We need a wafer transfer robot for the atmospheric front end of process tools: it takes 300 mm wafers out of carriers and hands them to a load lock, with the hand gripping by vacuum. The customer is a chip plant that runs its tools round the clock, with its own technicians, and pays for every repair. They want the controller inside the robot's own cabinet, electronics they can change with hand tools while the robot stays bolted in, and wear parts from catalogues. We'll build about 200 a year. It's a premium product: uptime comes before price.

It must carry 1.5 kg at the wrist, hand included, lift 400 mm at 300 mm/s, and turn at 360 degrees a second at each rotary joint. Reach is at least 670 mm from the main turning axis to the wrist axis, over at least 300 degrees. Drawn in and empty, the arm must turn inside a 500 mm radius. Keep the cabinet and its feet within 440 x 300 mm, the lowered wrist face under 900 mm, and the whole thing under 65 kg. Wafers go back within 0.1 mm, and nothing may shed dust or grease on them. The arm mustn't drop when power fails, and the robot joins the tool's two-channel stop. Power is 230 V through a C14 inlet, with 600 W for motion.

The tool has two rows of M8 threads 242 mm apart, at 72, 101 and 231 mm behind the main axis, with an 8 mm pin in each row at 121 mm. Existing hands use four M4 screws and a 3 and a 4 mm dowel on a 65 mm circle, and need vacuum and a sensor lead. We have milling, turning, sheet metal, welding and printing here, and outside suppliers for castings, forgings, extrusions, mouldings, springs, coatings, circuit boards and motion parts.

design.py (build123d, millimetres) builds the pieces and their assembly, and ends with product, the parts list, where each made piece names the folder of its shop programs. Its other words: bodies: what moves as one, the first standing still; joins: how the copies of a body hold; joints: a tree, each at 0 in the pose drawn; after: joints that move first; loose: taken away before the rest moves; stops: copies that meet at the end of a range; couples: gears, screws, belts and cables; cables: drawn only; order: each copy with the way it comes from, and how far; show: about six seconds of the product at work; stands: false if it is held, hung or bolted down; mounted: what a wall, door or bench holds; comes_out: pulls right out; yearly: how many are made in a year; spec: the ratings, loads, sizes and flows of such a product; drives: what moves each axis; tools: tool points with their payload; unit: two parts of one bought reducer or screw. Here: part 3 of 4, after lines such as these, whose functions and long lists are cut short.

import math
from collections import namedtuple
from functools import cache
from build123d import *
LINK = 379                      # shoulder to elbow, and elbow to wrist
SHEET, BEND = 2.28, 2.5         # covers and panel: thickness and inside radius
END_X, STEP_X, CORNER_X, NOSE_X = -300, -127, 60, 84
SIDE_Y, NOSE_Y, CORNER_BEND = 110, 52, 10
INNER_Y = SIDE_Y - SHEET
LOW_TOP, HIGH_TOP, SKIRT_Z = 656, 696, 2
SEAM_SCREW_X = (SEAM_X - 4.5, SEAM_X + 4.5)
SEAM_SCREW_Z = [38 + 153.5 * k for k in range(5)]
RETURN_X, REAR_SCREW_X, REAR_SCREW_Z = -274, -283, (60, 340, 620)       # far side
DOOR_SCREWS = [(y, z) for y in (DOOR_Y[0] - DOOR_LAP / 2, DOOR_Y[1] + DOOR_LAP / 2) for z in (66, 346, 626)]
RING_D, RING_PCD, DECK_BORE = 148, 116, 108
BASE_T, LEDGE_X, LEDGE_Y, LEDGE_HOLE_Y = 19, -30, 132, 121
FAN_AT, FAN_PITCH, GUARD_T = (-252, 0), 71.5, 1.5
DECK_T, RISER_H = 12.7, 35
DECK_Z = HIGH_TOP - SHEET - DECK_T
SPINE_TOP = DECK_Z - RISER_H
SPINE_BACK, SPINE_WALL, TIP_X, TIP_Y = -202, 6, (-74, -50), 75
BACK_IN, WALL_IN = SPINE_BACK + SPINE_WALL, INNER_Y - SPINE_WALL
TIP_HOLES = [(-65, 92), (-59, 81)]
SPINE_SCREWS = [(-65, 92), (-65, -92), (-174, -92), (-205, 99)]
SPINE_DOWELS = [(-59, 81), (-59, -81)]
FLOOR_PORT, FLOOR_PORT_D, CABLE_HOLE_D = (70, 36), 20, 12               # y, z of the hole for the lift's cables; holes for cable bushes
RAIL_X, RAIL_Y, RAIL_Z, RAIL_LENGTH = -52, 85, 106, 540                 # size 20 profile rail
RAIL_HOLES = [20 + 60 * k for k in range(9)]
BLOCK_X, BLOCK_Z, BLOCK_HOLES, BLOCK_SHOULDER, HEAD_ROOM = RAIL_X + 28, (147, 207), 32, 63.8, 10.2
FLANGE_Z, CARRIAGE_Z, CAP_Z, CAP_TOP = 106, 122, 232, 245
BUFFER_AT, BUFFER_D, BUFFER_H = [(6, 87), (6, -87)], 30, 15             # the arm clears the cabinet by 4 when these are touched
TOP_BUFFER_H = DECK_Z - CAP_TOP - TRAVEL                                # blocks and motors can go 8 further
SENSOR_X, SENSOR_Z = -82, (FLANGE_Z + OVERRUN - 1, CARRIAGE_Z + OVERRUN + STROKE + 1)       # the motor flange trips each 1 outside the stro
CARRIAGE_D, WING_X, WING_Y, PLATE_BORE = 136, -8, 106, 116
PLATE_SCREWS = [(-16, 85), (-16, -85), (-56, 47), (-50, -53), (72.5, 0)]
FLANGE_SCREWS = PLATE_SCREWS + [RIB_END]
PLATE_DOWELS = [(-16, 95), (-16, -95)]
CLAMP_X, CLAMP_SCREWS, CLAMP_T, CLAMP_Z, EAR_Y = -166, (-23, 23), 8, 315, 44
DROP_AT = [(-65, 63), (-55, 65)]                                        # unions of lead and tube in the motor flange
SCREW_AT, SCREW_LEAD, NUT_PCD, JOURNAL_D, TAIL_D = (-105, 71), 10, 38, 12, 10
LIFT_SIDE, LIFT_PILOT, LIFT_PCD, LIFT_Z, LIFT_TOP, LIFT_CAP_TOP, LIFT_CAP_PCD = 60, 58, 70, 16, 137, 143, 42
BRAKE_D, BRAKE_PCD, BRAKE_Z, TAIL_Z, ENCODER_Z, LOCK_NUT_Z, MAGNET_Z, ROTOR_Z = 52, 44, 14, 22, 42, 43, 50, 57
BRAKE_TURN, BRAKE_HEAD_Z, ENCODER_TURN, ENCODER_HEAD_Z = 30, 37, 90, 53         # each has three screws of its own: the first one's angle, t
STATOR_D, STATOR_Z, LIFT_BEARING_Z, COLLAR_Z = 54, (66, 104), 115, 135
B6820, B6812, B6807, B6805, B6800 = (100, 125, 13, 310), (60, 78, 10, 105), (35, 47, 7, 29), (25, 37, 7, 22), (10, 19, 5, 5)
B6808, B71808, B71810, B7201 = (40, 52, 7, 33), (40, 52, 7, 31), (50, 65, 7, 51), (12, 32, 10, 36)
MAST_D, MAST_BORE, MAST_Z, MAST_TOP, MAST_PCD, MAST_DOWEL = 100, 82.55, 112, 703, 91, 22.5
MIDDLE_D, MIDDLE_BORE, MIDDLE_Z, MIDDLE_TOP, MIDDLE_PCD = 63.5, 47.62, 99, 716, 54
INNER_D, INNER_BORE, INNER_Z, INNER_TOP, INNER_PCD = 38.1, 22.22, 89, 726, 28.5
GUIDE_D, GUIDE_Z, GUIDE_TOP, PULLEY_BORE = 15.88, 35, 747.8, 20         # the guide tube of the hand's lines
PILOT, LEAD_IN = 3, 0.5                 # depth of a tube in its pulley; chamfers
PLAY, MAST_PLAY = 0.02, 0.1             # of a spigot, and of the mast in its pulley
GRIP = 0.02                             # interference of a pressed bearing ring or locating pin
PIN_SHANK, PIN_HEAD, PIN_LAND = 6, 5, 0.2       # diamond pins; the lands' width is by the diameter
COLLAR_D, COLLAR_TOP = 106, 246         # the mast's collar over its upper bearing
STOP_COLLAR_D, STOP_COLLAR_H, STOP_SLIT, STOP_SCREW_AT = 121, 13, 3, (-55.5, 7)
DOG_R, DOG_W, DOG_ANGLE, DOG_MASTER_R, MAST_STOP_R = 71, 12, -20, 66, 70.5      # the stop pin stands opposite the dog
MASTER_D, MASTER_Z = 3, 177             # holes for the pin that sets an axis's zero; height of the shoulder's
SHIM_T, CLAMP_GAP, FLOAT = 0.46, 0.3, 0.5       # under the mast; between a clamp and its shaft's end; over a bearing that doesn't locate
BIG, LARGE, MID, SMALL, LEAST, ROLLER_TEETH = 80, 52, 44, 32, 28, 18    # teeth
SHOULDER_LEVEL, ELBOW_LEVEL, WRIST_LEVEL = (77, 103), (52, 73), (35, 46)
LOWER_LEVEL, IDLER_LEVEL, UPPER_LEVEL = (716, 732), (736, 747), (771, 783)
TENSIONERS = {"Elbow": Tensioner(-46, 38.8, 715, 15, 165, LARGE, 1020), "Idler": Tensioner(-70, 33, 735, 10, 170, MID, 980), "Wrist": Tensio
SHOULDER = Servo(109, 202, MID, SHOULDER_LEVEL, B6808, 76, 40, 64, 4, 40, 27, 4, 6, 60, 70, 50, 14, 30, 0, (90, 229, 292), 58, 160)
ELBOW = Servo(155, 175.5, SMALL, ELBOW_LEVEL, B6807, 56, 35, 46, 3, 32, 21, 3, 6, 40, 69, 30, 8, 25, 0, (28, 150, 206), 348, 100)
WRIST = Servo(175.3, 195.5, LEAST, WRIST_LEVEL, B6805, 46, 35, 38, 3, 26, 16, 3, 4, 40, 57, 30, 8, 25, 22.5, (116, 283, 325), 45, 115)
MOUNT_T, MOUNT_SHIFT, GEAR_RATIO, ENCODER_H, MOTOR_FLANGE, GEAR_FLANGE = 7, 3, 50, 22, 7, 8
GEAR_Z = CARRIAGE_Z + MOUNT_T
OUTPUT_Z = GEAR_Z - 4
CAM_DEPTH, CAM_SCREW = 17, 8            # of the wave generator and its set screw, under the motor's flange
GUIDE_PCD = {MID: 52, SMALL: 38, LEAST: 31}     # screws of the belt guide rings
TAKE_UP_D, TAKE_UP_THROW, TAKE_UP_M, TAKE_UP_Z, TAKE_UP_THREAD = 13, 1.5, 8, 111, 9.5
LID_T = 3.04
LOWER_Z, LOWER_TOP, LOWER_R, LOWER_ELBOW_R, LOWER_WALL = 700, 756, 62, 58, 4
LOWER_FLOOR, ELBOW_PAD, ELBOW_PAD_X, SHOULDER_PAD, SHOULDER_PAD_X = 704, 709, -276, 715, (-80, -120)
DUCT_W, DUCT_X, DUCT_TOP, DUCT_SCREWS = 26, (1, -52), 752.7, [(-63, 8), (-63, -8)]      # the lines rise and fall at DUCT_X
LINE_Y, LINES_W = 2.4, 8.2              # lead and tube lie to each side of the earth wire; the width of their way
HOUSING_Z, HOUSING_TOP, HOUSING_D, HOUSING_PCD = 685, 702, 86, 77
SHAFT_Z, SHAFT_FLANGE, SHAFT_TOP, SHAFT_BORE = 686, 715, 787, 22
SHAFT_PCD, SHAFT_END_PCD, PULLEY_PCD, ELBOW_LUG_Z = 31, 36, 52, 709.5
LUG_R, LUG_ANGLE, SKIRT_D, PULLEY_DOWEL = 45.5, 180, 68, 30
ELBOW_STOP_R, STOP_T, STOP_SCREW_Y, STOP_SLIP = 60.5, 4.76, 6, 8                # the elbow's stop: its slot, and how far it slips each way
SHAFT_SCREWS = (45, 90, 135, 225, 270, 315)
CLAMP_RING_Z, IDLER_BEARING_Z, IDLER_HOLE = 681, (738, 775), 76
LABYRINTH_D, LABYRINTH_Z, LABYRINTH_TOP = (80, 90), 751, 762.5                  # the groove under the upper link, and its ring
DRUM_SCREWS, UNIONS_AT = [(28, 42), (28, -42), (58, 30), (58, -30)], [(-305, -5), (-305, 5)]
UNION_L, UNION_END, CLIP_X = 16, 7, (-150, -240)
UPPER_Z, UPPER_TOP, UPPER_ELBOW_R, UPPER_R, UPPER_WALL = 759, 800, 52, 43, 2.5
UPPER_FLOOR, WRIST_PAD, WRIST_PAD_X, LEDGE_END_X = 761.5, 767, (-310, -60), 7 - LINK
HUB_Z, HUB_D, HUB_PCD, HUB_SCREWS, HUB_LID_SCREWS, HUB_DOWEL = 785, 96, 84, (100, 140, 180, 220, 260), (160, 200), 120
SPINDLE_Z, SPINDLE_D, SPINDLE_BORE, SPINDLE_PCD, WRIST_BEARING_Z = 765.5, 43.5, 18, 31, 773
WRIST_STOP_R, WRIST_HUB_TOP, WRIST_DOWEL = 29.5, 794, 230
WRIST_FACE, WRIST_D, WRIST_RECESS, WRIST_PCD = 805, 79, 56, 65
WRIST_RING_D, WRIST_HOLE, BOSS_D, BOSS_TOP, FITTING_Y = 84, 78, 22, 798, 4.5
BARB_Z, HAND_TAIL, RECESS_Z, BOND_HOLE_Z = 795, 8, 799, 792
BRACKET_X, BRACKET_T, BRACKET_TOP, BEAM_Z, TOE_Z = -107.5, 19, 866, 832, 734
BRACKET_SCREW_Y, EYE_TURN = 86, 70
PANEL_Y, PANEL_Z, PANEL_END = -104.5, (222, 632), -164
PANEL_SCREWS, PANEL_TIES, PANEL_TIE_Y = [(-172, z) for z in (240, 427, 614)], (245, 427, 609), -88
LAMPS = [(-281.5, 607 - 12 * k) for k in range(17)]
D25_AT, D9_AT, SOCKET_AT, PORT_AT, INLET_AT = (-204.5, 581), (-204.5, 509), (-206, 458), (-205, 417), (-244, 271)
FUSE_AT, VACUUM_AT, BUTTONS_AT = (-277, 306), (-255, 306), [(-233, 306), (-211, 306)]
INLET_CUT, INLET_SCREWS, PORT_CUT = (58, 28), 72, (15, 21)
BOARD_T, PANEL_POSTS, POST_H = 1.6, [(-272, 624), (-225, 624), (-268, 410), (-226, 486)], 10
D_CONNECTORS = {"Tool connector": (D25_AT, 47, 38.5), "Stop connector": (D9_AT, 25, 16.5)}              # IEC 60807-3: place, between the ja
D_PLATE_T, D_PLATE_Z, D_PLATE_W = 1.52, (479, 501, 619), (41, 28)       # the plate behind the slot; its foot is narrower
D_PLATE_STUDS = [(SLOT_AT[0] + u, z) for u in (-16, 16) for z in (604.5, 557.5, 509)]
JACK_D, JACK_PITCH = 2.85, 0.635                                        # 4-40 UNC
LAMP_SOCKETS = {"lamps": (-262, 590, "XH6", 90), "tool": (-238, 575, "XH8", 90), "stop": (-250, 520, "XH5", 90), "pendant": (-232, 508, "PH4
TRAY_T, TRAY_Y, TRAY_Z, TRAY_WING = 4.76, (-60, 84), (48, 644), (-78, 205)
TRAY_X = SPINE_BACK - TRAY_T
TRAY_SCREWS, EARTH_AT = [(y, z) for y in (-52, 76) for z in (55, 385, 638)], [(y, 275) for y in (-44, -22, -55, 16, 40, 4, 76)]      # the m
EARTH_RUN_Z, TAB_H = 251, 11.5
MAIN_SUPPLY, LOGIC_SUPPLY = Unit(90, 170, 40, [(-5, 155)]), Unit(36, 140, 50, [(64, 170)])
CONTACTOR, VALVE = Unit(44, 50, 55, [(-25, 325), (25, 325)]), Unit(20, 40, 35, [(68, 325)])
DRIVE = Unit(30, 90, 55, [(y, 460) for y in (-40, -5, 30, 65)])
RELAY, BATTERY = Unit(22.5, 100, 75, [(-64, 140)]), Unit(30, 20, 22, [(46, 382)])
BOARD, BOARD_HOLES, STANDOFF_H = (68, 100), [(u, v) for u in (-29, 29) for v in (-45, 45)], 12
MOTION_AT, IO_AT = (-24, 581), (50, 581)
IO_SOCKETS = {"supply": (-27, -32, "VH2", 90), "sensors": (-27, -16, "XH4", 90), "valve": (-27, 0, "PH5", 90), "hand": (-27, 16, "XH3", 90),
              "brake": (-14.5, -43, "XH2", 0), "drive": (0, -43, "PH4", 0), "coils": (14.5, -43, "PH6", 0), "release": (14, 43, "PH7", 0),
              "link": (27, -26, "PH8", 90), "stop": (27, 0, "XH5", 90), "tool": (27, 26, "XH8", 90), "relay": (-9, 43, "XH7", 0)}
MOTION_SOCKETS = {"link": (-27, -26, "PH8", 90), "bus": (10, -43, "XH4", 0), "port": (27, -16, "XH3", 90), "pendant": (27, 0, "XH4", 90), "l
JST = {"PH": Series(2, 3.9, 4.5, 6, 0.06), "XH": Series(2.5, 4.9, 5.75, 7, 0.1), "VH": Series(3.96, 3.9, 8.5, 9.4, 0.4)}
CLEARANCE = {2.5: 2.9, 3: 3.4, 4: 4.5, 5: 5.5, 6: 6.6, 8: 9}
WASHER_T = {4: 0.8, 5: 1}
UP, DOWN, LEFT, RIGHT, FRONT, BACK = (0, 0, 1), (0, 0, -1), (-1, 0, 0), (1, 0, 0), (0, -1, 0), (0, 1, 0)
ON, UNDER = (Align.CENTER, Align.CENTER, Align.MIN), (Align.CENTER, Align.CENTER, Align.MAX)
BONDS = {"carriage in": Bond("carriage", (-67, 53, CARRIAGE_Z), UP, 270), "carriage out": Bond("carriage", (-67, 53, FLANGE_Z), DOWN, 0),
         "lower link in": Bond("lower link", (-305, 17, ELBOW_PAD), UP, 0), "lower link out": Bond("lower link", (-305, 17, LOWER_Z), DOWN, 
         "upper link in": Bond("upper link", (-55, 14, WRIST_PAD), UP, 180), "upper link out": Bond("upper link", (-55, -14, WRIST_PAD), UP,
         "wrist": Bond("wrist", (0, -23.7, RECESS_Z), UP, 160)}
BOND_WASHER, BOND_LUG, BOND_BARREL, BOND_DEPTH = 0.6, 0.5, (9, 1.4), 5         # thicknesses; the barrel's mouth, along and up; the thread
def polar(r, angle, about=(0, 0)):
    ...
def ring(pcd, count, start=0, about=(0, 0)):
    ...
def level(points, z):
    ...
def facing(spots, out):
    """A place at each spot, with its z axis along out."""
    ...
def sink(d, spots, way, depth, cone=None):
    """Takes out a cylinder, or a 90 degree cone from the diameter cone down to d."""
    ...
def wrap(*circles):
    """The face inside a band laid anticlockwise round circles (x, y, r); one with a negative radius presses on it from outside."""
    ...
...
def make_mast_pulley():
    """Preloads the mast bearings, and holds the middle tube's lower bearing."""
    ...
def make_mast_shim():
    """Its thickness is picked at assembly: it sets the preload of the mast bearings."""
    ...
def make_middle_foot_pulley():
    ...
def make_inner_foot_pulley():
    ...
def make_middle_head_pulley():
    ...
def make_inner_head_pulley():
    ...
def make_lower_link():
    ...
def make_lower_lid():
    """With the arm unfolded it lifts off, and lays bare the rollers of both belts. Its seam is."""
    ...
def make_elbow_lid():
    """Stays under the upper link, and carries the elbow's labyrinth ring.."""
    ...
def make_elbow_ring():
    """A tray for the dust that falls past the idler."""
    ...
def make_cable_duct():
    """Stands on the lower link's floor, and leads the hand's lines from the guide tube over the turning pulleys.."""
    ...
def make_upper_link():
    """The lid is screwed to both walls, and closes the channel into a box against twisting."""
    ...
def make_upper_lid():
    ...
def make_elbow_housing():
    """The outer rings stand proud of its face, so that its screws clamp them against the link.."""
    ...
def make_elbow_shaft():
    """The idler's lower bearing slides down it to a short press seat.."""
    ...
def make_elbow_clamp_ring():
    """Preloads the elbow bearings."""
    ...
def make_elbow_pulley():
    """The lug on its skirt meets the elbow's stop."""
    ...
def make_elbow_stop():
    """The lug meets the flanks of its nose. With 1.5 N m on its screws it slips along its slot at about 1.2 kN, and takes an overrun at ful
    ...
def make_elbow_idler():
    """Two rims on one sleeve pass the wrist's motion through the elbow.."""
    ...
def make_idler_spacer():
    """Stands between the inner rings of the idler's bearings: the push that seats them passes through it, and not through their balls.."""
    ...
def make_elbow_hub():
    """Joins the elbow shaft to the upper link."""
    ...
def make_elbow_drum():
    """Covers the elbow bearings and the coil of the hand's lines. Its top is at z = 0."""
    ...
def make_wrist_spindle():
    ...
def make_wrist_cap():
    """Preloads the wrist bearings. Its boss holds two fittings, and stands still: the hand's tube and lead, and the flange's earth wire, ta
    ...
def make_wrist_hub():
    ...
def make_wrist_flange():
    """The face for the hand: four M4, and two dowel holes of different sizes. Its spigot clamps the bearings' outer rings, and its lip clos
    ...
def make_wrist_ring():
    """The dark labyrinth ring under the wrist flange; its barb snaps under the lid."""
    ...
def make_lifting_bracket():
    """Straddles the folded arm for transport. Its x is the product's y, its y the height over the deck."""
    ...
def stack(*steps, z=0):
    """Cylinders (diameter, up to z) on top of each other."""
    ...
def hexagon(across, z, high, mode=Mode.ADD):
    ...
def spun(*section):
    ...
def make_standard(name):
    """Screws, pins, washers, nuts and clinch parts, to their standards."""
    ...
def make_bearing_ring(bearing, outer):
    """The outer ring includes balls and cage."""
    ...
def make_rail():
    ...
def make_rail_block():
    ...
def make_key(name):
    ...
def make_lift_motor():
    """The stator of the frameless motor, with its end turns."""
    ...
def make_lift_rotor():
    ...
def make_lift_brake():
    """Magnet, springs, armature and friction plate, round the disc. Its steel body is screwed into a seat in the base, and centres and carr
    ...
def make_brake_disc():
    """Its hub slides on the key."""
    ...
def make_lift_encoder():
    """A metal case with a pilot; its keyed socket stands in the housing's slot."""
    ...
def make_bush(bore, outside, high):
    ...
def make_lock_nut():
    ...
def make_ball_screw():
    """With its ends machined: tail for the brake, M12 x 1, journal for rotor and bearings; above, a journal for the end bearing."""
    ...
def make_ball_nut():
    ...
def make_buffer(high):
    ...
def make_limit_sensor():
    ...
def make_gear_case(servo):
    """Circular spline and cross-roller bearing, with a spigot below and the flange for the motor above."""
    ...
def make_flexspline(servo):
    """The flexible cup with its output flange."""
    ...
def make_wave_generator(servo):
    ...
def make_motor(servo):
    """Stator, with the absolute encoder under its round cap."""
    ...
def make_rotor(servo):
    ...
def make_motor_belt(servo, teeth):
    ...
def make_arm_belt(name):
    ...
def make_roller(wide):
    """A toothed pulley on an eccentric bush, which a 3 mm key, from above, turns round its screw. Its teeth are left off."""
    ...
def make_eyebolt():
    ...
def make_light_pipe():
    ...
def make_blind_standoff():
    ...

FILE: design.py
def make_d_connector(name):
    """Upright D-subminiature socket, IEC 60807-3, with threaded inserts in its flange."""
    _, screws, shell = D_CONNECTORS[name]
    face = D_FLANGE + 6
    with BuildPart() as connector:
        Box(12.5, screws + 6, D_FLANGE, align=ON)
        with BuildSketch(Plane.XY.offset(D_FLANGE)):
            add(d_outline(shell))
        extrude(amount=face - D_FLANGE)
        poles = round((shell - 2.5) / 2.77)
        sink(1.2, [(1.4, 2.77 * (k - (poles - 1) / 2), face) for k in range(poles)] + [(-1.4, 2.77 * (k - (poles - 2) / 2), face) for k in range(poles - 1)], DOWN, 4)
        sink(JACK_D, [(0, s * screws / 2, D_FLANGE) for s in (1, -1)], DOWN, 5.5)
    return connector.part


def make_jack_post():
    with BuildPart() as post:
        stack((JACK_D, 0), z=-6)
        hexagon(4.75, 0, 4.8)
        sink(JACK_D, [(0, 0, 4.8)], DOWN, 4)
    return post.part


def make_fitting_nut(thread):
    with BuildPart() as nut:
        hexagon(thread + 3, 0, 3)
        sink(thread, [(0, 0, 0)], UP, 3)
    return nut.part


def make_panel_fitting(thread, bezel, high, mouth, deep, cap=0, bore=0):
    """A round piece that its nut holds in the panel: a bezel with a mouth, or with a cap in it."""
    with BuildPart() as fitting:
        stack((thread - 2, -6), (thread, 0), (bezel, high), z=-deep)
        chamfer(fitting.edges().group_by(Axis.Z)[-1], 0.6)
        sink(mouth, [(0, 0, high)], DOWN, high - 1 if cap else high + 4)
        if cap:
            stack((mouth - 1, high + cap))
        if bore:
            sink(bore, [(0, 0, 0)], DOWN, deep)
    return fitting.part


def make_service_port():
    with BuildPart() as port:
        Box(*PORT_CUT, 22, align=UNDER)
        Box(PORT_CUT[0] + 2.5, PORT_CUT[1] + 4, 1.5, align=ON)
        with Locations((0, 1, 1.5)):        # 8P8C
            Box(11.9, 8.4, 14, align=UNDER, mode=Mode.SUBTRACT)
        with Locations((0, -4.5, 1.5)):
            Box(6.2, 3, 14, align=UNDER, mode=Mode.SUBTRACT)
    return port.part


def make_mains_inlet():
    """IEC 60320 C14, with filter and switch."""
    with BuildPart() as inlet:
        with BuildSketch():
            add(outline((47, 0, 8), (29, 17, 6), (-29, 17, 6), (-47, 0, 8), (-29, -17, 6), (29, -17, 6)))
        extrude(amount=2.5)
        with BuildSketch():
            RectangleRounded(INLET_CUT[0] - 0.4, INLET_CUT[1] - 0.4, 2)
        extrude(amount=-45)
        with BuildSketch(Plane.XY.offset(2.5)):
            add(outline((3, -8), (27, -8), (27, 3), (22, 8), (8, 8), (3, 3)))
        extrude(amount=-16, mode=Mode.SUBTRACT)
        with Locations((8, -2, -13.5), (22, -2, -13.5), (15, 2, -13.5)):
            Box(2, 4, 12, align=ON)
        with Locations((-11, 3, 2.5)):
            Box(22, 12, 6, align=UNDER, mode=Mode.SUBTRACT)
        sink(CLEARANCE[3], [(s * INLET_SCREWS / 2, 0, 0) for s in (1, -1)], UP, 2.5)
    return inlet.part


def make_mains_rocker():
    with BuildPart() as rocker:
        with BuildSketch(Plane.XZ):
            Polygon((-11, -3.5), (11, -3.5), (11, 3.5), (0, 4), (-11, 6.5), align=None)
        extrude(amount=6, both=True)
    return rocker.part


def make_unit(unit):
    """A boxed unit on a back plate with two ears."""
    with BuildPart() as box:
        Box(unit.wide, unit.high + 20, 2, align=ON)
        Box(unit.wide, unit.high, unit.deep, align=ON)
        with Locations(*[(s * unit.wide / 2, 0, z) for s in (1, -1) for z in range(12, unit.deep - 8, 8)]):     # cooling grooves
            Box(2, unit.high - 16, 3, mode=Mode.SUBTRACT)
        sink(CLEARANCE[4], level(ear_holes(unit), 0), UP, 2)
    return box.part


def make_fan():
    with BuildPart() as fan:
        with BuildSketch():
            RectangleRounded(80, 80, 4)
            Circle(38, mode=Mode.SUBTRACT)
            Rectangle(78, 4)
            Rectangle(4, 78)
        extrude(amount=3)
        with BuildSketch():
            RectangleRounded(80, 80, 4)
            Circle(38, mode=Mode.SUBTRACT)
            Circle(16)
        extrude(amount=25)
        with Locations((0, 0, 14)), PolarLocations(25.5, 7):
            Box(21, 20, 1.2, rotation=(40, 0, 0))
        sink(CLEARANCE[4], level(ring(FAN_PITCH * math.sqrt(2), 4, 45), 0), UP, 25)
    return fan.part


def make_fan_guard():
    with BuildPart() as guard:
        with BuildSketch():
            RectangleRounded(80, 80, 4)
            for r in (38, 28.5, 19, 9.5):
                Circle(r, mode=Mode.SUBTRACT)
                Circle(r - 8)
            Rectangle(78, 1.5)
            Rectangle(1.5, 78)
        extrude(amount=GUARD_T)
        sink(CLEARANCE[4], level(ring(FAN_PITCH * math.sqrt(2), 4, 45), 0), UP, GUARD_T)
    return guard.part


def header(kind):
    """The series and the poles of a JST header."""
    return JST[kind[:2]], int(kind[2:])


def socket_piece(kind):
    return {"XH4": "Small", "XH8": "Large"}.get(kind, kind) + " socket"


def make_socket(kind):
    """JST header, keyed."""
    series, poles = header(kind)
    long = series.pitch * (poles - 1) + series.ends
    with BuildPart() as socket:
        Box(long, series.wide, series.high, align=ON)
        with Locations((0, 0, series.high)):
            Box(long - 1.6, series.wide - 1.6, 4, align=UNDER, mode=Mode.SUBTRACT)
    return socket.part


def make_lock_washer(m, thick):
    with BuildPart() as washer:
        with BuildSketch():
            Circle(m)
            Circle(m / 2 + 0.15, mode=Mode.SUBTRACT)
            with PolarLocations(m, 11):
                Rectangle(0.4 * m, 0.2 * m, mode=Mode.SUBTRACT)
        extrude(amount=thick)
    return washer.part


def make_earth_lug():
    with BuildPart() as lug:
        with BuildSketch():
            add(wrap((0, 0, 4), (0, -12, 2)))
            Circle(2.15, mode=Mode.SUBTRACT)
        extrude(amount=0.8)
        with Locations((0, -11, 2.4)):      # the crimp barrel
            Cylinder(2.2, 6, rotation=(90, 0, 0))
    return lug.part


def make_bond_lug():
    mouth, high = BOND_BARREL
    with BuildPart() as lug:
        with BuildSketch():
            add(wrap((0, 0, 3), (mouth - 2, 0, 1.5)))
            Circle(1.6, mode=Mode.SUBTRACT)
        extrude(amount=BOND_LUG)
        with Locations((mouth - 2, 0, high)):       # the crimp barrel
            Cylinder(1.3, 4, rotation=(0, 90, 0))
    return lug.part

def make_earth_tab():
    """Stud-welded inside a cover; its 6.3 mm blade is masked for the powder coat."""
    with BuildPart() as tab:
        Cylinder(4, 1.5, align=ON)
        Box(6.3, 0.8, TAB_H, align=ON)
    return tab.part


def make_cable_bush(d, length):
    with BuildPart() as bush:
        spun((d / 2 - 1.2, -length), (d / 2 + GRIP, -length), (d / 2 + GRIP, 0), (d / 2 + 1.2, 0), (d / 2 + 1.2, 1.2), (d / 2 - 0.4, 1.2), (d / 2 - 1.2, 0.4))
    return bush.part


def make_hand_fitting(bore):
    """Its tail takes the tube or the cable from below."""
    with BuildPart() as fitting:
        stack((bore + 0.9, -4.5), (5, 0), (4.5, 6), z=-HAND_TAIL)
        hexagon(7, 0, 2.5)
        sink(bore, [(0, 0, 6)], DOWN, 6 + HAND_TAIL)
    return fitting.part


def make_union(bore):
    """Screws into a wall, and takes a tube or a plug at each end."""
    with BuildPart() as union:
        stack((bore + 0.9, -UNION_L), (6, 0), (bore + 0.9, UNION_END), z=-UNION_L - UNION_END)
        hexagon(8, 0, 2.5)
        sink(bore, [(0, 0, UNION_END)], DOWN, UNION_L + 2 * UNION_END)
    return union.part


def make_line_clip():
    with BuildPart() as clip:
        Box(12, 13, 5, align=ON)
        with Locations((0, 0, 0.7)):
            Box(12, LINES_W, 3.2, align=ON, mode=Mode.SUBTRACT)
    return clip.part


def make_blanking_plug():
    with BuildPart() as plug:
        stack((5, 0), (MASTER_D + 0.04, 4), z=-0.8)
    return plug.part


# ======================================================================== Places

def up_at(points, z):
    return facing(level(points, z), UP)


def down_at(points, z):
    return facing(level(points, z), DOWN)


def on_axis(*heights, at=(0, 0)):
    return [Pos(*at, z) for z in heights]


def on_panel(points, y=PANEL_Y, out=FRONT):
    return facing([(x, y, z) for x, z in points], out)


def on_tray(points, above=0):
    return [Plane((TRAY_X - above, y, z), x_dir=FRONT, z_dir=LEFT).location for y, z in points]


def on_servo(servo, z, points=((0, 0),), turn=None):
    return [Pos(*servo_at(servo), z) * Rot(0, 0, servo.turn if turn is None else turn) * Pos(x, y) for x, y in points]


def motor_z(servo):
    return GEAR_Z + servo.gear_h


def flipped(places):
    return [place * Rot(180, 0, 0) for place in places]


def sockets(kind):
    """All board sockets of one kind, in their places."""
    found = [on_tray([at], BOARD_ABOVE)[0] * Pos(u, v) * Rot(0, 0, turn) for at, table in ((IO_AT, IO_SOCKETS), (MOTION_AT, MOTION_SOCKETS))
             for u, v, its, turn in table.values() if its == kind]
    found += [on_panel([(x, z)], LAMP_BOARD_Y, BACK)[0] * Rot(0, 0, turn) for x, z, its, turn in LAMP_SOCKETS.values() if its == kind]
    return each(found, make_socket(kind))


def on_door(x, out):
    return facing([(x, y, z) for y, z in DOOR_SCREWS], out)


def rollers(*names):
    return [Pos(x, y, TENSIONERS[name].z) * Rot(0, 0, math.copysign(TENSIONERS[name].turn, y)) for name in names for x, y in roller_centres(name)]


def unions(k):
    """Places of the unions for the hand's lead (0) or its vacuum (1)."""
    return up_at([DROP_AT[k]], CARRIAGE_Z) + up_at([UNIONS_AT[k]], ELBOW_PAD)


def on_bonds(above, names=BONDS):
    return [Plane(at, x_dir=(*polar(1, heading), 0), z_dir=out).location * Pos(0, 0, above) for _, at, out, heading in (BONDS[name] for name in names)]


SERVOS = {"Shoulder": SHOULDER, "Elbow": ELBOW, "Wrist": WRIST}
BOARD_ABOVE = STANDOFF_H - TRAY_T + BOARD_T
LAMP_BOARD_Y = PANEL_Y + POST_H + BOARD_T       # its back
RAIL_PLACES = [Plane((RAIL_X, y, 0), x_dir=FRONT, z_dir=UP).location for y in (-RAIL_Y, RAIL_Y)]
EARTH_TABS = {"Panel": ((-222, PANEL_BACK, 350), BACK), "Front cover": ((-250, -INNER_Y, 210), BACK), "Nose cover": ((30, INNER_Y, 30), FRONT),
              "Rear cover": ((-255, INNER_Y, EARTH_RUN_Z), FRONT), "Service door": ((END_X, EARTH_AT[5][0], EARTH_RUN_Z), RIGHT)}
STOP_COLLAR_AT = Pos(0, 0, COLLAR_TOP) * Rot(0, 0, DOG_ANGLE)
LID_Z = UPPER_TOP - LID_T
WRIST_FACE_Z = WRIST_BEARING_Z + 2 * B71808[2]

# bearings: size, name, places, the bodies of the inner and the outer ring
BEARINGS = {
    "Mast bearing": (B6820, "ball bearing 6820 ZZ, 100 x 125 x 13", on_axis(CARRIAGE_Z, CAP_Z - B6820[2]), "lower link", "carriage"),
    "Middle bearing": (B6812, "ball bearing 6812 ZZ, 60 x 78 x 10", on_axis(MAST_Z - B6812[2], MAST_TOP), "middle tube", "lower link"),
    "Inner bearing": (B6807, "ball bearing 6807 ZZ, 35 x 47 x 7", on_axis(MIDDLE_Z - B6807[2], MIDDLE_TOP), "inner tube", "middle tube"),
    "Elbow bearing": (B71810, "angular contact ball bearing 71810, 50 x 65 x 7", on_axis(HOUSING_TOP - 14, HOUSING_TOP - 7, at=ELBOW_AT), "upper link", "lower link"),
    "Idler bearing": (B6808, "ball bearing 6808 ZZ, 40 x 52 x 7", on_axis(*IDLER_BEARING_Z, at=ELBOW_AT), "upper link", "idler"),
    "Wrist bearing": (B71808, "sealed angular contact ball bearing 71808 2RZ, 40 x 52 x 7", on_axis(WRIST_BEARING_Z, WRIST_BEARING_Z + 7), "upper link", "wrist"),
    "Lift bearing": (B7201, "sealed angular contact ball bearing 7201 2RZ, 12 x 32 x 10", on_axis(LIFT_BEARING_Z, LIFT_BEARING_Z + B7201[2], at=SCREW_AT), "ball screw", "frame"),
    "End bearing": (B6800, "ball bearing 6800 ZZ, 10 x 19 x 5", on_axis(DECK_Z, at=SCREW_AT), "ball screw", "frame"),
    **{f"{name} support bearing": (s.support, "ball bearing 68{:02d} ZZ, {} x {} x {}".format(s.support[0] // 5, *s.support), on_axis(neck_z(s), at=servo_at(s)), f"{name.lower()} gear", "carriage")
       for name, s in SERVOS.items()},
}


def diamond_pin(d, body, faces, turn):
    """Stands in a face, its lands square to the line toward the dowel or spigot that it works with."""
    return f"diamond dowel pin, hardened and ground, shank p6, {d}x{PIN_SHANK}x{PIN_HEAD}", body, [face * Pos(0, 0, -PIN_SHANK) * Rot(0, 0, turn) for face in faces]


# standard parts: standard, body, places. Screws of the lift drive, the carriage and the arm go in with thread locker; the output screws are class 12.9.
HARDWARE = {
    "Rail screw": ("ISO4762 M5x16", "frame", facing([(RAIL_X + 7, y, RAIL_Z + z) for y in (-RAIL_Y, RAIL_Y) for z in RAIL_HOLES], RIGHT)),
    "Spine dowel": ("ISO2338 5x16", "frame", up_at(SPINE_DOWELS[:1], BASE_T - 8)),
    "Spine diamond pin": diamond_pin(5, "frame", up_at(SPINE_DOWELS[1:], BASE_T), 90),
    "Base screw": ("ISO4762 M6x20", "frame", down_at(SPINE_SCREWS + BUFFER_AT, 9)),
    "Lift motor screw": ("ISO4762 M5x20", "frame", down_at(ring(LIFT_PCD, 4, 45, SCREW_AT), 7)),
    "Lift cap screw": ("ISO10642 M4x16", "frame", up_at(ring(LIFT_CAP_PCD, 4, 45, SCREW_AT), LIFT_CAP_TOP)),
    "Brake screw": ("ISO4762 M3x30", "frame", up_at(ring(BRAKE_PCD, 3, BRAKE_TURN, SCREW_AT), BRAKE_HEAD_Z)),
    "Encoder screw": ("ISO4762 M3x16", "frame", up_at(ring(BRAKE_PCD, 3, ENCODER_TURN, SCREW_AT), ENCODER_HEAD_Z)),
    "Sensor screw": ("ISO7380 M3x10", "frame", facing([(SENSOR_X, 5 - WALL_IN, z + v) for z in SENSOR_Z for v in (-8, -15)], BACK)),
    "Fixed clamp screw": ("ISO4762 M3x12", "frame", facing([(CLAMP_X + u, WALL_IN - CLAMP_T, CLAMP_Z) for u in CLAMP_SCREWS], FRONT)),
    "Deck screw": ("ISO4762 M5x50", "frame", up_at(both_sides(TIP_HOLES), DECK_Z + DECK_T - 6)),
    "Ring screw": ("ISO10642 M3x8", "frame", up_at(ring(RING_PCD, 4, 45), HIGH_TOP)),
    "Fan screw": ("ISO7380 M4x35", "frame", up_at(FAN_SCREWS, BASE_T + GUARD_T + 25)),
    "Tray screw": ("ISO4762 M4x10", "frame", on_tray(TRAY_SCREWS)),
    "Unit screw": ("ISO7380 M4x6", "frame", on_tray(UNIT_SCREWS, 2)),
    "Earth screw": ("ISO4762 M4x6", "frame", on_tray(EARTH_AT, 1.6)),
    "Board standoff": (f"STANDOFF M3x{STANDOFF_H}", "frame", on_tray(BOARD_POSTS, -TRAY_T)),
    "Board screw": ("ISO7380 M3x6", "frame", on_tray(BOARD_POSTS, BOARD_ABOVE)),
    "Lamp board screw": ("ISO7380 M3x6", "frame", on_panel(PANEL_POSTS, LAMP_BOARD_Y, BACK)),
    "Connector plate stud": ("STUD M3x8", "frame", on_panel(D_PLATE_STUDS, out=BACK)),
    "Connector plate nut": ("ISO4032 M3", "frame", on_panel(D_PLATE_STUDS, PANEL_BACK + D_PLATE_T, BACK)),
    "Inlet screw": ("ISO7380 M3x8", "frame", on_panel(INLET_HOLES, PANEL_Y - 2.5)),
    "Inlet nut": ("CLINCH M3", "frame", on_panel(INLET_HOLES, PANEL_BACK, BACK)),
    "Panel screw": ("ISO7380 M3x8", "frame", on_panel(PANEL_SCREWS)),
    "Panel nut": ("CLINCH M3", "frame", facing([(END_X + 2 * SHEET, PANEL_TIE_Y, z) for z in PANEL_TIES], RIGHT)),
    "Cover nut": ("CLINCH M3", "frame", facing([(REAR_SCREW_X, INNER_Y - SHEET, z) for z in REAR_SCREW_Z], FRONT)),
    "Door nut": ("CLINCH M3", "frame", on_door(END_X + SHEET, RIGHT)),
    "Door screw": ("ISO7380 M3x8", "frame", on_door(END_X - SHEET, LEFT)),
    "End screw": ("ISO7380 M3x8", "frame", facing([(END_X, PANEL_TIE_Y, z) for z in PANEL_TIES], LEFT)),
    "Front seam screw": ("ISO7380 M3x8", "frame", facing([(x, -SIDE_Y, z) for x in SEAM_SCREW_X for z in SEAM_SCREW_Z], FRONT)),
    "Rear seam screw": ("ISO7380 M3x8", "frame", facing([(x, SIDE_Y, z) for x in SEAM_SCREW_X for z in SEAM_SCREW_Z] + [(REAR_SCREW_X, SIDE_Y, z) for z in REAR_SCREW_Z], BACK)),
    "Block screw": ("ISO4762 M5x22", "carriage", facing([(WING_X, y + s * BLOCK_HOLES / 2, z) for y in (-RAIL_Y, RAIL_Y) for z in BLOCK_Z for s in (1, -1)], RIGHT)),
    "Flange dowel": ("ISO2338 4x16", "carriage", down_at(PLATE_DOWELS[:1], CARRIAGE_Z + 7)),
    "Flange diamond pin": diamond_pin(4, "carriage", down_at(PLATE_DOWELS[1:], CARRIAGE_Z), 90),
    "Flange screw": ("ISO4762 M5x20", "carriage", down_at(FLANGE_SCREWS, FLANGE_Z + 5.5)),
    "Top plate dowel": ("ISO2338 4x16", "carriage", up_at(PLATE_DOWELS[:1], CAP_Z - 7)),
    "Top plate diamond pin": diamond_pin(4, "carriage", up_at(PLATE_DOWELS[1:], CAP_Z), 90),
    "Top plate screw": ("ISO4762 M5x16", "carriage", up_at(PLATE_SCREWS, CAP_TOP - 5.5)),
    "Nut screw": ("ISO4762 M5x22", "carriage", up_at(ring(NUT_PCD, 4, 45, SCREW_AT), CAP_TOP)),
    "Shoulder stop": ("ISO2338 10x26", "carriage", up_at([MAST_STOP_AT], CAP_Z)),
    "Moving clamp screw": ("ISO4762 M3x14", "carriage", facing([(CLAMP_X + u, EAR_Y + CLAMP_T, FLANGE_Z + 8) for u in CLAMP_SCREWS], BACK)),
    "Mount washer": ("ISO7089 M5", "carriage", up_at(MOUNT_SCREWS, GEAR_Z)),
    "Mount screw": ("ISO4762 M5x16", "carriage", up_at(MOUNT_SCREWS, GEAR_Z + WASHER_T[5])),
    **{f"{name} gear screw": (f"ISO4762 M{s.case_m}x14", "carriage", on_servo(s, GEAR_Z + GEAR_FLANGE, ring(s.case_pcd, 4))) for name, s in SERVOS.items()},
    **{f"{name} motor screw": (f"ISO4762 M{motor_holes(s)[0]}x14", "carriage", on_servo(s, GEAR_Z + s.gear_h + MOTOR_FLANGE, motor_holes(s)[1])) for name, s in SERVOS.items()},
    **{f"{name} output screw": (f"ISO4762 M{s.out_m}x16", f"{name.lower()} gear", flipped(on_servo(s, OUTPUT_Z - 10, ring(s.out_pcd, s.out_n)))) for name, s in SERVOS.items()},
    **{f"{name} output dowel": diamond_pin(s.out_m, f"{name.lower()} gear", on_servo(s, OUTPUT_Z, [output_dowel(s)]), dowel_angle(s)) for name, s in SERVOS.items()},
    **{f"{name} guide screw": ("ISO10642 M3x8", f"{name.lower()} gear", flipped(on_servo(s, s.level[0] - LID_T, ring(GUIDE_PCD[s.teeth], 3)))) for name, s in SERVOS.items()},
    **{f"{name} set screw": ("ISO4026 M3x4", f"{name.lower()} rotor", [on_servo(s, motor_z(s) - CAM_SCREW, [(s.shaft / 2 + 3, 0)])[0] * Rot(0, 90, 0)]) for name, s in SERVOS.items()},
    "Stop collar screw": ("ISO4762 M5x16", "lower link", [STOP_COLLAR_AT * place for place in facing([(*STOP_SCREW_AT, STOP_COLLAR_H / 2)], BACK)]),
    "Mast foot screw": ("ISO4762 M4x20", "lower link", down_at(ring(MAST_PCD, 8), MAST_Z - 11)),
    "Mast dowel": diamond_pin(4, "lower link", up_at([polar(MAST_PCD / 2, MAST_DOWEL)], MAST_TOP), MAST_DOWEL),
    "Mast head screw": ("ISO4762 M4x16", "lower link", up_at(ring(MAST_PCD, 8), SHOULDER_PAD - 4.5)),
    "Housing screw": ("ISO4762 M4x12", "lower link", down_at(ring(HOUSING_PCD, 6, 0, ELBOW_AT), HOUSING_TOP - 6)),
    "Elbow stop washer": ("ISO7089 M4", "lower link", up_at(ELBOW_STOP_SCREWS, ELBOW_PAD + STOP_T)),
    "Elbow stop screw": ("ISO4762 M4x14", "lower link", up_at(ELBOW_STOP_SCREWS, ELBOW_PAD + STOP_T + WASHER_T[4])),
    **{f"{name} tensioner screw": (f"ISO7380 M4x{t.wide + 10}", body, up_at(tensioner_screws(name), t.z + roller_h(t.wide)))
       for (name, t), body in zip(TENSIONERS.items(), ("lower link", "lower link", "upper link"))},
    "Duct screw": ("ISO4762 M3x10", "lower link", up_at(DUCT_SCREWS, SHOULDER_PAD + 4)),
    "Lower lid screw": ("ISO10642 M3x8", "lower link", up_at(LOWER_LID_SCREWS, LOWER_TOP)),
    "Elbow lid screw": ("ISO10642 M3x8", "lower link", up_at(ELBOW_LID_SCREWS, LOWER_TOP)),
    "Drum screw": ("ISO4762 M3x10", "lower link", down_at([(x - LINK, y) for x, y in DRUM_SCREWS], LOWER_Z - 4)),
    "Middle foot screw": ("ISO4762 M3x16", "middle tube", down_at(ring(MIDDLE_PCD, 8), MIDDLE_Z - 10)),
    "Middle head screw": ("ISO4762 M3x16", "middle tube", up_at(ring(MIDDLE_PCD, 8), MIDDLE_TOP + 10)),
    "Inner foot screw": ("ISO4762 M3x16", "inner tube", down_at(ring(INNER_PCD, 4), INNER_Z - 10)),
    "Inner head screw": ("ISO4762 M3x16", "inner tube", up_at(ring(INNER_PCD, 4), INNER_TOP + 10)),
    "Clamp ring screw": ("ISO10642 M3x10", "upper link", down_at(ring(SHAFT_END_PCD, 6, 0, ELBOW_AT), CLAMP_RING_Z)),
    "Elbow pulley screw": ("ISO4762 M3x16", "upper link", up_at(ring(PULLEY_PCD, 6, 0, ELBOW_AT), SHAFT_FLANGE + 10)),
    "Elbow pulley dowel": ("ISO2338 3x12", "upper link", up_at(ring(PULLEY_PCD, 2, PULLEY_DOWEL, ELBOW_AT)[:1], SHAFT_FLANGE - 6)),
    "Elbow pulley diamond pin": diamond_pin(3, "upper link", up_at(ring(PULLEY_PCD, 2, PULLEY_DOWEL, ELBOW_AT)[1:], SHAFT_FLANGE), PULLEY_DOWEL),
    "Shaft dowel": ("ISO2338 3x12", "upper link", up_at([polar(SHAFT_PCD / 2, 180, ELBOW_AT)], SHAFT_TOP - 6)),
    "Shaft screw": ("ISO4762 M4x12", "upper link", up_at([polar(SHAFT_PCD / 2, a, ELBOW_AT) for a in SHAFT_SCREWS], LID_Z - 4.5)),
    "Hub dowel": ("ISO2338 3x12", "upper link", up_at([polar(HUB_PCD / 2, HUB_DOWEL, ELBOW_AT)], HUB_Z - 6)),
    "Hub diamond pin": diamond_pin(3, "upper link", up_at([polar(HUB_PCD / 2, -HUB_DOWEL, ELBOW_AT)], HUB_Z), 90),
    "Hub screw": ("ISO4762 M4x16", "upper link", up_at([polar(HUB_PCD / 2, a, ELBOW_AT) for a in HUB_SCREWS], LID_Z - 4.5)),
    "Upper lid screw": ("ISO10642 M2.5x8", "upper link", up_at(UPPER_LID_SCREWS, UPPER_TOP)),
    "Spindle screw": ("ISO10642 M3x12", "upper link", down_at(ring(SPINDLE_PCD, 4, 45), UPPER_Z)),
    "Wrist stop": ("ISO2338 4x10", "upper link", up_at([(0, -WRIST_STOP_R)], WRIST_PAD - 6.5)),
    "Cap screw": ("ISO10642 M3x10", "upper link", up_at(ring(SPINDLE_PCD, 4), WRIST_FACE_Z + 4)),
    "Wrist pin": ("ISO2338 4x10", "wrist", down_at([(0, WRIST_STOP_R)], UPPER_LEVEL[0] + 6.5)),
    "Wrist dowel": ("ISO2338 3x10", "wrist", up_at([polar(WRIST_PCD / 2, WRIST_DOWEL)], WRIST_HUB_TOP - CLAMP_GAP - 6)),
    "Wrist flange screw": ("ISO4762 M3x12", "wrist", up_at(ring(WRIST_PCD, 4, 22.5), WRIST_FACE - 5)),
    "Bond screw": ("ISO7380 M3x5", None, on_bonds(BOND_WASHER + BOND_LUG)),
    "Bracket screw": ("ISO4762 M6x50", None, up_at(both_sides([(BRACKET_X, BRACKET_SCREW_Y)]), TOE_Z)),
}


# polyurethane sleeves, stretched by 3% onto the stop pins: pin, outside, height, place
SLEEVES = {"Shoulder": (10, 17, 12, Pos(*MAST_STOP_AT, CAP_TOP)), "Wrist": (4, 6, 3, Pos(0, -WRIST_STOP_R, WRIST_PAD))}


def sleeve(name):
    bore, outside, high, place = SLEEVES[name]
    return place * make_bush(0.97 * bore, outside, high)


def hardware(name):
    return [place * make_standard(HARDWARE[name][0]) for place in HARDWARE[name][2]]


def rings(name, outer):
    return [place * make_bearing_ring(BEARINGS[name][0], outer) for place in BEARINGS[name][2]]


def each(places, piece):
    return [place * piece for place in places]


if __name__ == "__main__":
    assembly = Compound(children=[
        Pos() * make_base_plate(),  # Base plate-1
        Pos(0, 0, BASE_T) * make_spine(),  # Spine-1
        *each([Pos(0, 0, SPINE_TOP), Pos(0, 0, DECK_Z) * Rot(180, 0, 0)], make_deck_riser()),  # Deck riser
        Pos(0, 0, DECK_Z) * make_deck(),  # Deck-1
        Pos(0, 0, DECK_Z + 3) * make_shoulder_ring(),  # Shoulder ring-1
        *each(up_at(BUFFER_AT, BASE_T), make_buffer_post()),  # Buffer post
        *each(up_at(BUFFER_AT, FLANGE_Z - BUFFER_H), make_buffer(BUFFER_H)),  # Buffer
        *each(down_at(BUFFER_AT, DECK_Z), make_buffer(TOP_BUFFER_H)),  # Top buffer
        *each(facing([(CLAMP_X, WALL_IN, CLAMP_Z)], FRONT) + facing([(CLAMP_X, EAR_Y, FLANGE_Z + 8)], BACK), make_loop_clamp()),  # Loop clamp
        *each([Plane((SENSOR_X, -WALL_IN, z), x_dir=LEFT, z_dir=BACK).location for z in SENSOR_Z], make_limit_sensor()),  # Limit sensor
        *each([Pos(0, 0, RAIL_Z) * place for place in RAIL_PLACES], make_rail()),  # Rail
        *each([Pos(0, 0, z) * place for place in RAIL_PLACES for z in BLOCK_Z], make_rail_block()),  # Rail block
        Pos(*SCREW_AT, LIFT_Z + CLAMP_GAP) * make_lift_housing(),  # Lift housing-1
        Pos(*SCREW_AT, COLLAR_Z) * make_lift_cap(),  # Lift cap-1
        Pos(*SCREW_AT) * make_lift_motor(),  # Lift motor-1
        Pos(*SCREW_AT) * make_lift_rotor(),  # Lift rotor-1
        Pos(*SCREW_AT) * make_lift_brake(),  # Lift brake-1
        Pos(*SCREW_AT) * make_brake_disc(),  # Brake disc-1
        Pos(*SCREW_AT) * make_lift_encoder(),  # Lift encoder-1
        Pos(*SCREW_AT, MAGNET_Z) * make_bush(JOURNAL_D + PLAY, 26, ROTOR_Z - MAGNET_Z),  # Encoder magnet-1
        Pos(*SCREW_AT, LOCK_NUT_Z) * make_lock_nut(),  # Lock nut-1
        Pos(*SCREW_AT) * make_key("Rotor key"),  # Rotor key-1
        Pos(*SCREW_AT) * make_key("Brake key"),  # Brake key-1
        Pos(*SCREW_AT) * make_ball_screw(),  # Ball screw-1
        Pos(*SCREW_AT, CAP_Z) * make_ball_nut(),  # Ball nut-1
        Pos() * make_front_cover(),  # Front cover-1
        on_panel([(0, 0)], SIDE_Y)[0] * make_rear_cover(),  # Rear cover-1
        on_tray([(0, 0)], TRAY_X - END_X)[0] * make_service_door(),  # Service door-1
        Pos() * make_box_top(),  # Box top-1
        Pos() * make_nose_cover(),  # Nose cover-1
        Pos(0, 0, HIGH_TOP - SHEET) * make_nose_top(),  # Nose top-1
        Pos() * make_panel(),  # Panel-1
        on_panel([(0, 0)], LAMP_BOARD_Y)[0] * make_lamp_board(),  # Lamp board-1
        *each(on_panel(PANEL_POSTS, out=BACK), make_blind_standoff()),  # Panel standoff
        *each(on_panel(LAMPS), make_light_pipe()),  # Light pipe
        on_panel([(0, 0)], PANEL_BACK + D_PLATE_T)[0] * make_connector_plate(),  # Connector plate-1
        on_panel([D25_AT], PANEL_Y + POST_H)[0] * make_d_connector("Tool connector"),  # Tool connector-1
        on_panel([D9_AT], PANEL_Y + POST_H)[0] * make_d_connector("Stop connector"),  # Stop connector-1
        *each(on_panel(JACK_POSTS, PANEL_BACK), make_jack_post()),  # Jack post
        on_panel([SOCKET_AT])[0] * make_panel_fitting(16, 21, 4, 12, 18),  # Pendant socket-1
        on_panel([PORT_AT])[0] * make_service_port(),  # Service port-1
        on_panel([FUSE_AT])[0] * make_panel_fitting(12, 19, 5, 13, 32, cap=3),  # Fuse holder-1
        on_panel([VACUUM_AT])[0] * make_panel_fitting(12, 16, 5, 6, 16, bore=4),  # Vacuum inlet-1
        *each(on_panel(BUTTONS_AT), make_panel_fitting(12, 15, 2.5, 10, 18, cap=1.5)),  # Push button
        *each(on_panel(FITTINGS_AT, PANEL_BACK, BACK), make_fitting_nut(12)),  # Fitting nut
        on_panel([SOCKET_AT], PANEL_BACK, BACK)[0] * make_fitting_nut(16),  # Socket nut-1
        on_panel([INLET_AT])[0] * make_mains_inlet(),  # Mains inlet-1
        on_panel([INLET_AT])[0] * Pos(-11, 3) * make_mains_rocker(),  # Mains rocker-1
        on_tray([(0, 0)], -TRAY_T)[0] * make_tray(),  # Tray-1
        *each(on_tray(MAIN_SUPPLY.places), make_unit(MAIN_SUPPLY)),  # Motor supply
        *each(on_tray(LOGIC_SUPPLY.places), make_unit(LOGIC_SUPPLY)),  # Logic supply
        *each(on_tray(CONTACTOR.places), make_unit(CONTACTOR)),  # Contactor
        *each(on_tray(VALVE.places), make_unit(VALVE)),  # Vacuum valve
        *each(on_tray(DRIVE.places), make_unit(DRIVE)),  # Servo drive
        *each(on_tray(RELAY.places), make_unit(RELAY)),  # Safety relay
        *each(on_tray(BATTERY.places), make_unit(BATTERY)),  # Encoder battery
        *each(on_tray(EARTH_AT), make_lock_washer(4, 0.8)),  # Earth lock washer
        *each(on_tray(EARTH_AT, 0.8), make_earth_lug()),  # Earth lug
        *each([facing([at], out)[0] for at, out in EARTH_TABS.values()], make_earth_tab()),  # Earth tab
        *each(on_bonds(0), make_lock_washer(3, BOND_WASHER)),  # Bond lock washer
        *each(on_bonds(BOND_WASHER), make_bond_lug()),  # Bond lug
        facing([(SPINE_BACK, *FLOOR_PORT)], LEFT)[0] * make_cable_bush(FLOOR_PORT_D, SPINE_WALL),  # Large cable bush-1
        *each(down_at([(0, 0)], GUIDE_Z) + down_at([ELBOW_AT], CLAMP_RING_Z), make_cable_bush(CABLE_HOLE_D, 4.5)),  # Small cable bush
        *each(unions(0), make_union(3)),  # Lead union
        *each(unions(1), make_union(1.5)),  # Vacuum union
        *each([Pos(x, 0, z) for z in (LOWER_FLOOR, UPPER_FLOOR) for x in CLIP_X], make_line_clip()),  # Line clip
        on_tray([MOTION_AT], BOARD_ABOVE - BOARD_T)[0] * make_motion_board(),  # Motion board-1

        on_tray([IO_AT], BOARD_ABOVE - BOARD_T)[0] * make_io_board(),  # IO board-1
        *sockets("XH4"),  # Small socket
        *sockets("XH8"),  # Large socket
        *sockets("XH2"),  # XH2 socket
        *sockets("XH3"),  # XH3 socket
        *sockets("XH5"),  # XH5 socket
        *sockets("XH6"),  # XH6 socket
        *sockets("XH7"),  # XH7 socket
        *sockets("PH2"),  # PH2 socket
        *sockets("PH4"),  # PH4 socket
        *sockets("PH5"),  # PH5 socket
        *sockets("PH6"),  # PH6 socket
        *sockets("PH7"),  # PH7 socket
        *sockets("PH8"),  # PH8 socket
        *sockets("VH2"),  # VH2 socket
        Pos(*FAN_AT, BASE_T) * make_fan_guard(),  # Fan guard-1
        Pos(*FAN_AT, BASE_T + GUARD_T) * make_fan(),  # Fan-1
        Pos(0, 0, CARRIAGE_Z) * make_carriage(),  # Carriage-1
        Pos(0, 0, FLANGE_Z) * make_motor_flange(),  # Motor flange-1
        Pos(0, 0, CAP_Z) * make_top_plate(),  # Top plate-1
        Pos(*servo_at(SHOULDER), neck_z(SHOULDER)) * make_shoulder_mount(),  # Shoulder mount-1
        on_servo(SHOULDER, GEAR_Z)[0] * make_gear_case(SHOULDER),  # Shoulder gear case-1
        on_servo(SHOULDER, OUTPUT_Z)[0] * make_flexspline(SHOULDER),  # Shoulder flexspline-1
        on_servo(SHOULDER, motor_z(SHOULDER) - CAM_DEPTH)[0] * make_wave_generator(SHOULDER),  # Shoulder wave generator-1
        on_servo(SHOULDER, motor_z(SHOULDER))[0] * make_motor(SHOULDER),  # Shoulder motor-1
        on_servo(SHOULDER, motor_z(SHOULDER))[0] * make_rotor(SHOULDER),  # Shoulder rotor-1
        on_servo(SHOULDER, SHOULDER_LEVEL[0])[0] * make_shoulder_motor_pulley(),  # Shoulder motor pulley-1
        Pos(*servo_at(ELBOW), neck_z(ELBOW)) * make_elbow_mount(),  # Elbow mount-1
        on_servo(ELBOW, GEAR_Z)[0] * make_gear_case(ELBOW),  # Elbow gear case-1
        on_servo(ELBOW, OUTPUT_Z)[0] * make_flexspline(ELBOW),  # Elbow flexspline-1
        on_servo(ELBOW, motor_z(ELBOW) - CAM_DEPTH)[0] * make_wave_generator(ELBOW),  # Elbow wave generator-1
        on_servo(ELBOW, motor_z(ELBOW))[0] * make_motor(ELBOW),  # Elbow motor-1
        on_servo(ELBOW, motor_z(ELBOW))[0] * make_rotor(ELBOW),  # Elbow rotor-1
        on_servo(ELBOW, ELBOW_LEVEL[0])[0] * make_elbow_motor_pulley(),  # Elbow motor pulley-1
        Pos(*servo_at(WRIST), neck_z(WRIST)) * make_wrist_mount(),  # Wrist mount-1
        on_servo(WRIST, GEAR_Z)[0] * make_gear_case(WRIST),  # Wrist gear case-1
        on_servo(WRIST, OUTPUT_Z)[0] * make_flexspline(WRIST),  # Wrist flexspline-1
        on_servo(WRIST, motor_z(WRIST) - CAM_DEPTH)[0] * make_wave_generator(WRIST),  # Wrist wave generator-1
        on_servo(WRIST, motor_z(WRIST))[0] * make_motor(WRIST),  # Wrist motor-1
        on_servo(WRIST, motor_z(WRIST))[0] * make_rotor(WRIST),  # Wrist rotor-1
        on_servo(WRIST, WRIST_LEVEL[0])[0] * make_wrist_motor_pulley(),  # Wrist motor pulley-1
        on_servo(SHOULDER, SHOULDER_LEVEL[0] - LID_T)[0] * make_large_belt_guide(),  # Large belt guide-1
        on_servo(ELBOW, ELBOW_LEVEL[0] - LID_T)[0] * make_small_belt_guide(),  # Small belt guide-1
        on_servo(WRIST, WRIST_LEVEL[0] - LID_T)[0] * make_wrist_belt_guide(),  # Wrist belt guide-1
        *each([Pos(*take_up_at(s), TAKE_UP_Z) * Rot(0, 0, s.take_up - 90) for s in SERVOS.values()], make_belt_eccentric()),  # Belt eccentric
        Pos(0, 0, MAST_Z) * make_mast(),  # Mast-1
        STOP_COLLAR_AT * make_stop_collar(),  # Stop collar-1
        Pos(0, 0, MAST_Z - SHIM_T) * make_mast_shim(),  # Mast shim-1
        Pos(0, 0, SHOULDER_LEVEL[0]) * make_mast_pulley(),  # Mast pulley-1
        Pos(0, 0, MIDDLE_Z) * make_middle_tube(),  # Middle tube-1
        Pos(0, 0, ELBOW_LEVEL[0]) * make_middle_foot_pulley(),  # Middle foot pulley-1
        Pos(0, 0, MIDDLE_TOP - PILOT) * make_middle_head_pulley(),  # Middle head pulley-1
        Pos(0, 0, INNER_Z) * make_inner_tube(),  # Inner tube-1
        Pos(0, 0, WRIST_LEVEL[0]) * make_inner_foot_pulley(),  # Inner foot pulley-1
        Pos(0, 0, INNER_TOP - PILOT) * make_inner_head_pulley(),  # Inner head pulley-1
        Pos(0, 0, GUIDE_Z) * make_guide_tube(),  # Guide tube-1
        Pos(0, 0, WRIST_LEVEL[0]) * make_bush(GUIDE_D + 0.2, PULLEY_BORE + 2 * GRIP, 12),  # Guide bush-1
        Pos(0, 0, SHOULDER_PAD) * make_cable_duct(),  # Cable duct-1
        Pos(0, 0, SHOULDER_LEVEL[0] + 0.5) * make_motor_belt(SHOULDER, BIG),  # Shoulder motor belt-1
        Pos(0, 0, ELBOW_LEVEL[0] + 0.5) * make_motor_belt(ELBOW, MID),  # Elbow motor belt-1
        Pos(0, 0, WRIST_LEVEL[0] + 0.5) * make_motor_belt(WRIST, LEAST),  # Wrist motor belt-1
        Pos(0, 0, LOWER_Z) * make_lower_link(),  # Lower link-1
        Pos(0, 0, LOWER_TOP - LID_T) * make_lower_lid(),  # Lower lid-1
        Pos(0, 0, LOWER_TOP - LID_T) * make_elbow_lid(),  # Elbow lid-1
        Pos(*ELBOW_AT, LABYRINTH_Z) * make_elbow_ring(),  # Elbow ring-1
        Pos(*ELBOW_AT, HOUSING_Z) * make_elbow_housing(),  # Elbow housing-1
        Pos(*ELBOW_AT, SHAFT_Z) * make_elbow_shaft(),  # Elbow shaft-1
        Pos(*ELBOW_AT, CLAMP_RING_Z) * make_elbow_clamp_ring(),  # Elbow clamp ring-1
        Pos(*ELBOW_AT, ELBOW_LUG_Z) * make_elbow_pulley(),  # Elbow pulley-1
        Pos(*ELBOW_STOP_AT, ELBOW_PAD) * make_elbow_stop(),  # Elbow stop-1
        Pos(*ELBOW_AT, IDLER_LEVEL[0]) * make_elbow_idler(),  # Elbow idler-1
        Pos(*ELBOW_AT, IDLER_BEARING_Z[0] + B6808[2]) * make_idler_spacer(),  # Idler spacer-1
        Pos(*ELBOW_AT, IDLER_BEARING_Z[1] + B6808[2] + CLAMP_GAP) * make_elbow_hub(),  # Elbow hub-1
        Pos(*ELBOW_AT, LOWER_Z) * make_elbow_drum(),  # Elbow drum-1
        *each(rollers("Elbow"), make_roller(TENSIONERS["Elbow"].wide)),  # Wide roller
        *each(rollers("Idler", "Wrist"), make_roller(TENSIONERS["Idler"].wide)),  # Roller
        Pos(0, 0, LOWER_LEVEL[0] + 0.5) * make_arm_belt("Elbow"),  # Elbow belt-1
        Pos(0, 0, IDLER_LEVEL[0] + 0.5) * make_arm_belt("Idler"),  # Idler belt-1
        Pos(0, 0, UPPER_LEVEL[0] + 1) * make_arm_belt("Wrist"),  # Wrist belt-1
        sleeve("Shoulder"),  # Shoulder sleeve-1
        sleeve("Wrist"),  # Wrist sleeve-1
        Pos(WRIST_STOP_R, 0, UPPER_Z) * make_blanking_plug(),  # Blanking plug-1
        Pos(0, 0, UPPER_Z) * make_upper_link(),  # Upper link-1
        Pos(0, 0, LID_Z) * make_upper_lid(),  # Upper lid-1
        Pos(0, 0, SPINDLE_Z) * make_wrist_spindle(),  # Wrist spindle-1
        Pos(0, 0, WRIST_FACE_Z - 2) * make_wrist_cap(),  # Wrist cap-1
        Pos(0, FITTING_Y, BOSS_TOP) * make_hand_fitting(1.5),  # Hand vacuum fitting-1
        Pos(0, -FITTING_Y, BOSS_TOP) * make_hand_fitting(3),  # Hand socket-1
        Pos(0, 0, UPPER_LEVEL[0]) * make_wrist_hub(),  # Wrist hub-1
        Pos(0, 0, WRIST_FACE_Z) * make_wrist_flange(),  # Wrist flange-1
        Pos(0, 0, BARB_Z) * make_wrist_ring(),  # Wrist ring-1
        Plane((BRACKET_X - BRACKET_T / 2, 0, HIGH_TOP), x_dir=BACK, z_dir=RIGHT).location * make_lifting_bracket(),  # Lifting bracket-1
        Pos(BRACKET_X, 0, BRACKET_TOP) * Rot(0, 0, EYE_TURN) * make_eyebolt(),  # Eyebolt-1
        *rings("Mast bearing", False),  # Mast bearing inner
        *rings("Mast bearing", True),  # Mast bearing outer
        *rings("Middle bearing", False),  # Middle bearing inner
        *rings("Middle bearing", True),  # Middle bearing outer
        *rings("Inner bearing", False),  # Inner bearing inner
        *rings("Inner bearing", True),  # Inner bearing outer
        *rings("Elbow bearing", False),  # Elbow bearing inner
        *rings("Elbow bearing", True),  # Elbow bearing outer
        *rings("Idler bearing", False),  # Idler bearing inner
        *rings("Idler bearing", True),  # Idler bearing outer
        *rings("Wrist bearing", False),  # Wrist bearing inner
        *rings("Wrist bearing", True),  # Wrist bearing outer
        *rings("Lift bearing", False),  # Lift bearing inner
        *rings("Lift bearing", True),  # Lift bearing outer
        *rings("End bearing", False),  # End bearing inner
        *rings("End bearing", True),  # End bearing outer
        *rings("Shoulder support bearing", False),  # Shoulder support bearing inner
        *rings("Shoulder support bearing", True),  # Shoulder support bearing outer
        *rings("Elbow support bearing", False),  # Elbow support bearing inner
        *rings("Elbow support bearing", True),  # Elbow support bearing outer
        *rings("Wrist support bearing", False),  # Wrist support bearing inner
        *rings("Wrist support bearing", True),  # Wrist support bearing outer
        *hardware("Rail screw"),  # Rail screw
        *hardware("Spine dowel"),  # Spine dowel
        *hardware("Spine diamond pin"),  # Spine diamond pin
        *hardware("Base screw"),  # Base screw
        *hardware("Lift motor screw"),  # Lift motor screw
        *hardware("Lift cap screw"),  # Lift cap screw
        *hardware("Brake screw"),  # Brake screw
        *hardware("Encoder screw"),  # Encoder screw
        *hardware("Sensor screw"),  # Sensor screw
        *hardware("Fixed clamp screw"),  # Fixed clamp screw
        *hardware("Deck screw"),  # Deck screw
        *hardware("Ring screw"),  # Ring screw
        *hardware("Fan screw"),  # Fan screw
        *hardware("Tray screw"),  # Tray screw
        *hardware("Unit screw"),  # Unit screw
        *hardware("Earth screw"),  # Earth screw
        *hardware("Board standoff"),  # Board standoff
        *hardware("Board screw"),  # Board screw
        *hardware("Lamp board screw"),  # Lamp board screw
        *hardware("Connector plate stud"),  # Connector plate stud
        *hardware("Connector plate nut"),  # Connector plate nut
        *hardware("Inlet screw"),  # Inlet screw
        *hardware("Inlet nut"),  # Inlet nut
        *hardware("Panel screw"),  # Panel screw
        *hardware("Panel nut"),  # Panel nut
        *hardware("Cover nut"),  # Cover nut
        *hardware("Door nut"),  # Door nut
        *hardware("Door screw"),  # Door screw
        *hardware("End screw"),  # End screw
        *hardware("Front seam screw"),  # Front seam screw
        *hardware("Rear seam screw"),  # Rear seam screw
        *hardware("Block screw"),  # Block screw
        *hardware("Flange dowel"),  # Flange dowel
        *hardware("Flange diamond pin"),  # Flange diamond pin
        *hardware("Flange screw"),  # Flange screw
        *hardware("Top plate dowel"),  # Top plate dowel
        *hardware("Top plate diamond pin"),  # Top plate diamond pin
        *hardware("Top plate screw"),  # Top plate screw
        *hardware("Nut screw"),  # Nut screw
        *hardware("Shoulder stop"),  # Shoulder stop
        *hardware("Moving clamp screw"),  # Moving clamp screw
        *hardware("Mount washer"),  # Mount washer
        *hardware("Mount screw"),  # Mount screw
        *hardware("Shoulder gear screw"),  # Shoulder gear screw
        *hardware("Elbow gear screw"),  # Elbow gear screw
        *hardware("Wrist gear screw"),  # Wrist gear screw
        *hardware("Shoulder motor screw"),  # Shoulder motor screw
        *hardware("Elbow motor screw"),  # Elbow motor screw
        *hardware("Wrist motor screw"),  # Wrist motor screw
        *hardware("Shoulder output screw"),  # Shoulder output screw
        *hardware("Elbow output screw"),  # Elbow output screw
        *hardware("Wrist output screw"),  # Wrist output screw
        *hardware("Shoulder output dowel"),  # Shoulder output dowel
        *hardware("Elbow output dowel"),  # Elbow output dowel
        *hardware("Wrist output dowel"),  # Wrist output dowel
        *hardware("Shoulder guide screw"),  # Shoulder guide screw
        *hardware("Elbow guide screw"),  # Elbow guide screw
        *hardware("Wrist guide screw"),  # Wrist guide screw
        *hardware("Shoulder set screw"),  # Shoulder set screw
        *hardware("Elbow set screw"),  # Elbow set screw
        *hardware("Wrist set screw"),  # Wrist set screw
        *hardware("Stop collar screw"),  # Stop collar screw
        *hardware("Mast foot screw"),  # Mast foot screw
        *hardware("Mast dowel"),  # Mast dowel
        *hardware("Mast head screw"),  # Mast head screw
        *hardware("Housing screw"),  # Housing screw
        *hardware("Elbow stop washer"),  # Elbow stop washer
        *hardware("Elbow stop screw"),  # Elbow stop screw
        *hardware("Elbow tensioner screw"),  # Elbow tensioner screw
        *hardware("Idler tensioner screw"),  # Idler tensioner screw
        *hardware("Wrist tensioner screw"),  # Wrist tensioner screw
        *hardware("Duct screw"),  # Duct screw
        *hardware("Lower lid screw"),  # Lower lid screw
        *hardware("Elbow lid screw"),  # Elbow lid screw
        *hardware("Drum screw"),  # Drum screw
        *hardware("Middle foot screw"),  # Middle foot screw
        *hardware("Middle head screw"),  # Middle head screw
        *hardware("Inner foot screw"),  # Inner foot screw
        *hardware("Inner head screw"),  # Inner head screw
        *hardware("Clamp ring screw"),  # Clamp ring screw
        *hardware("Elbow pulley screw"),  # Elbow pulley screw
        *hardware("Elbow pulley dowel"),  # Elbow pulley dowel
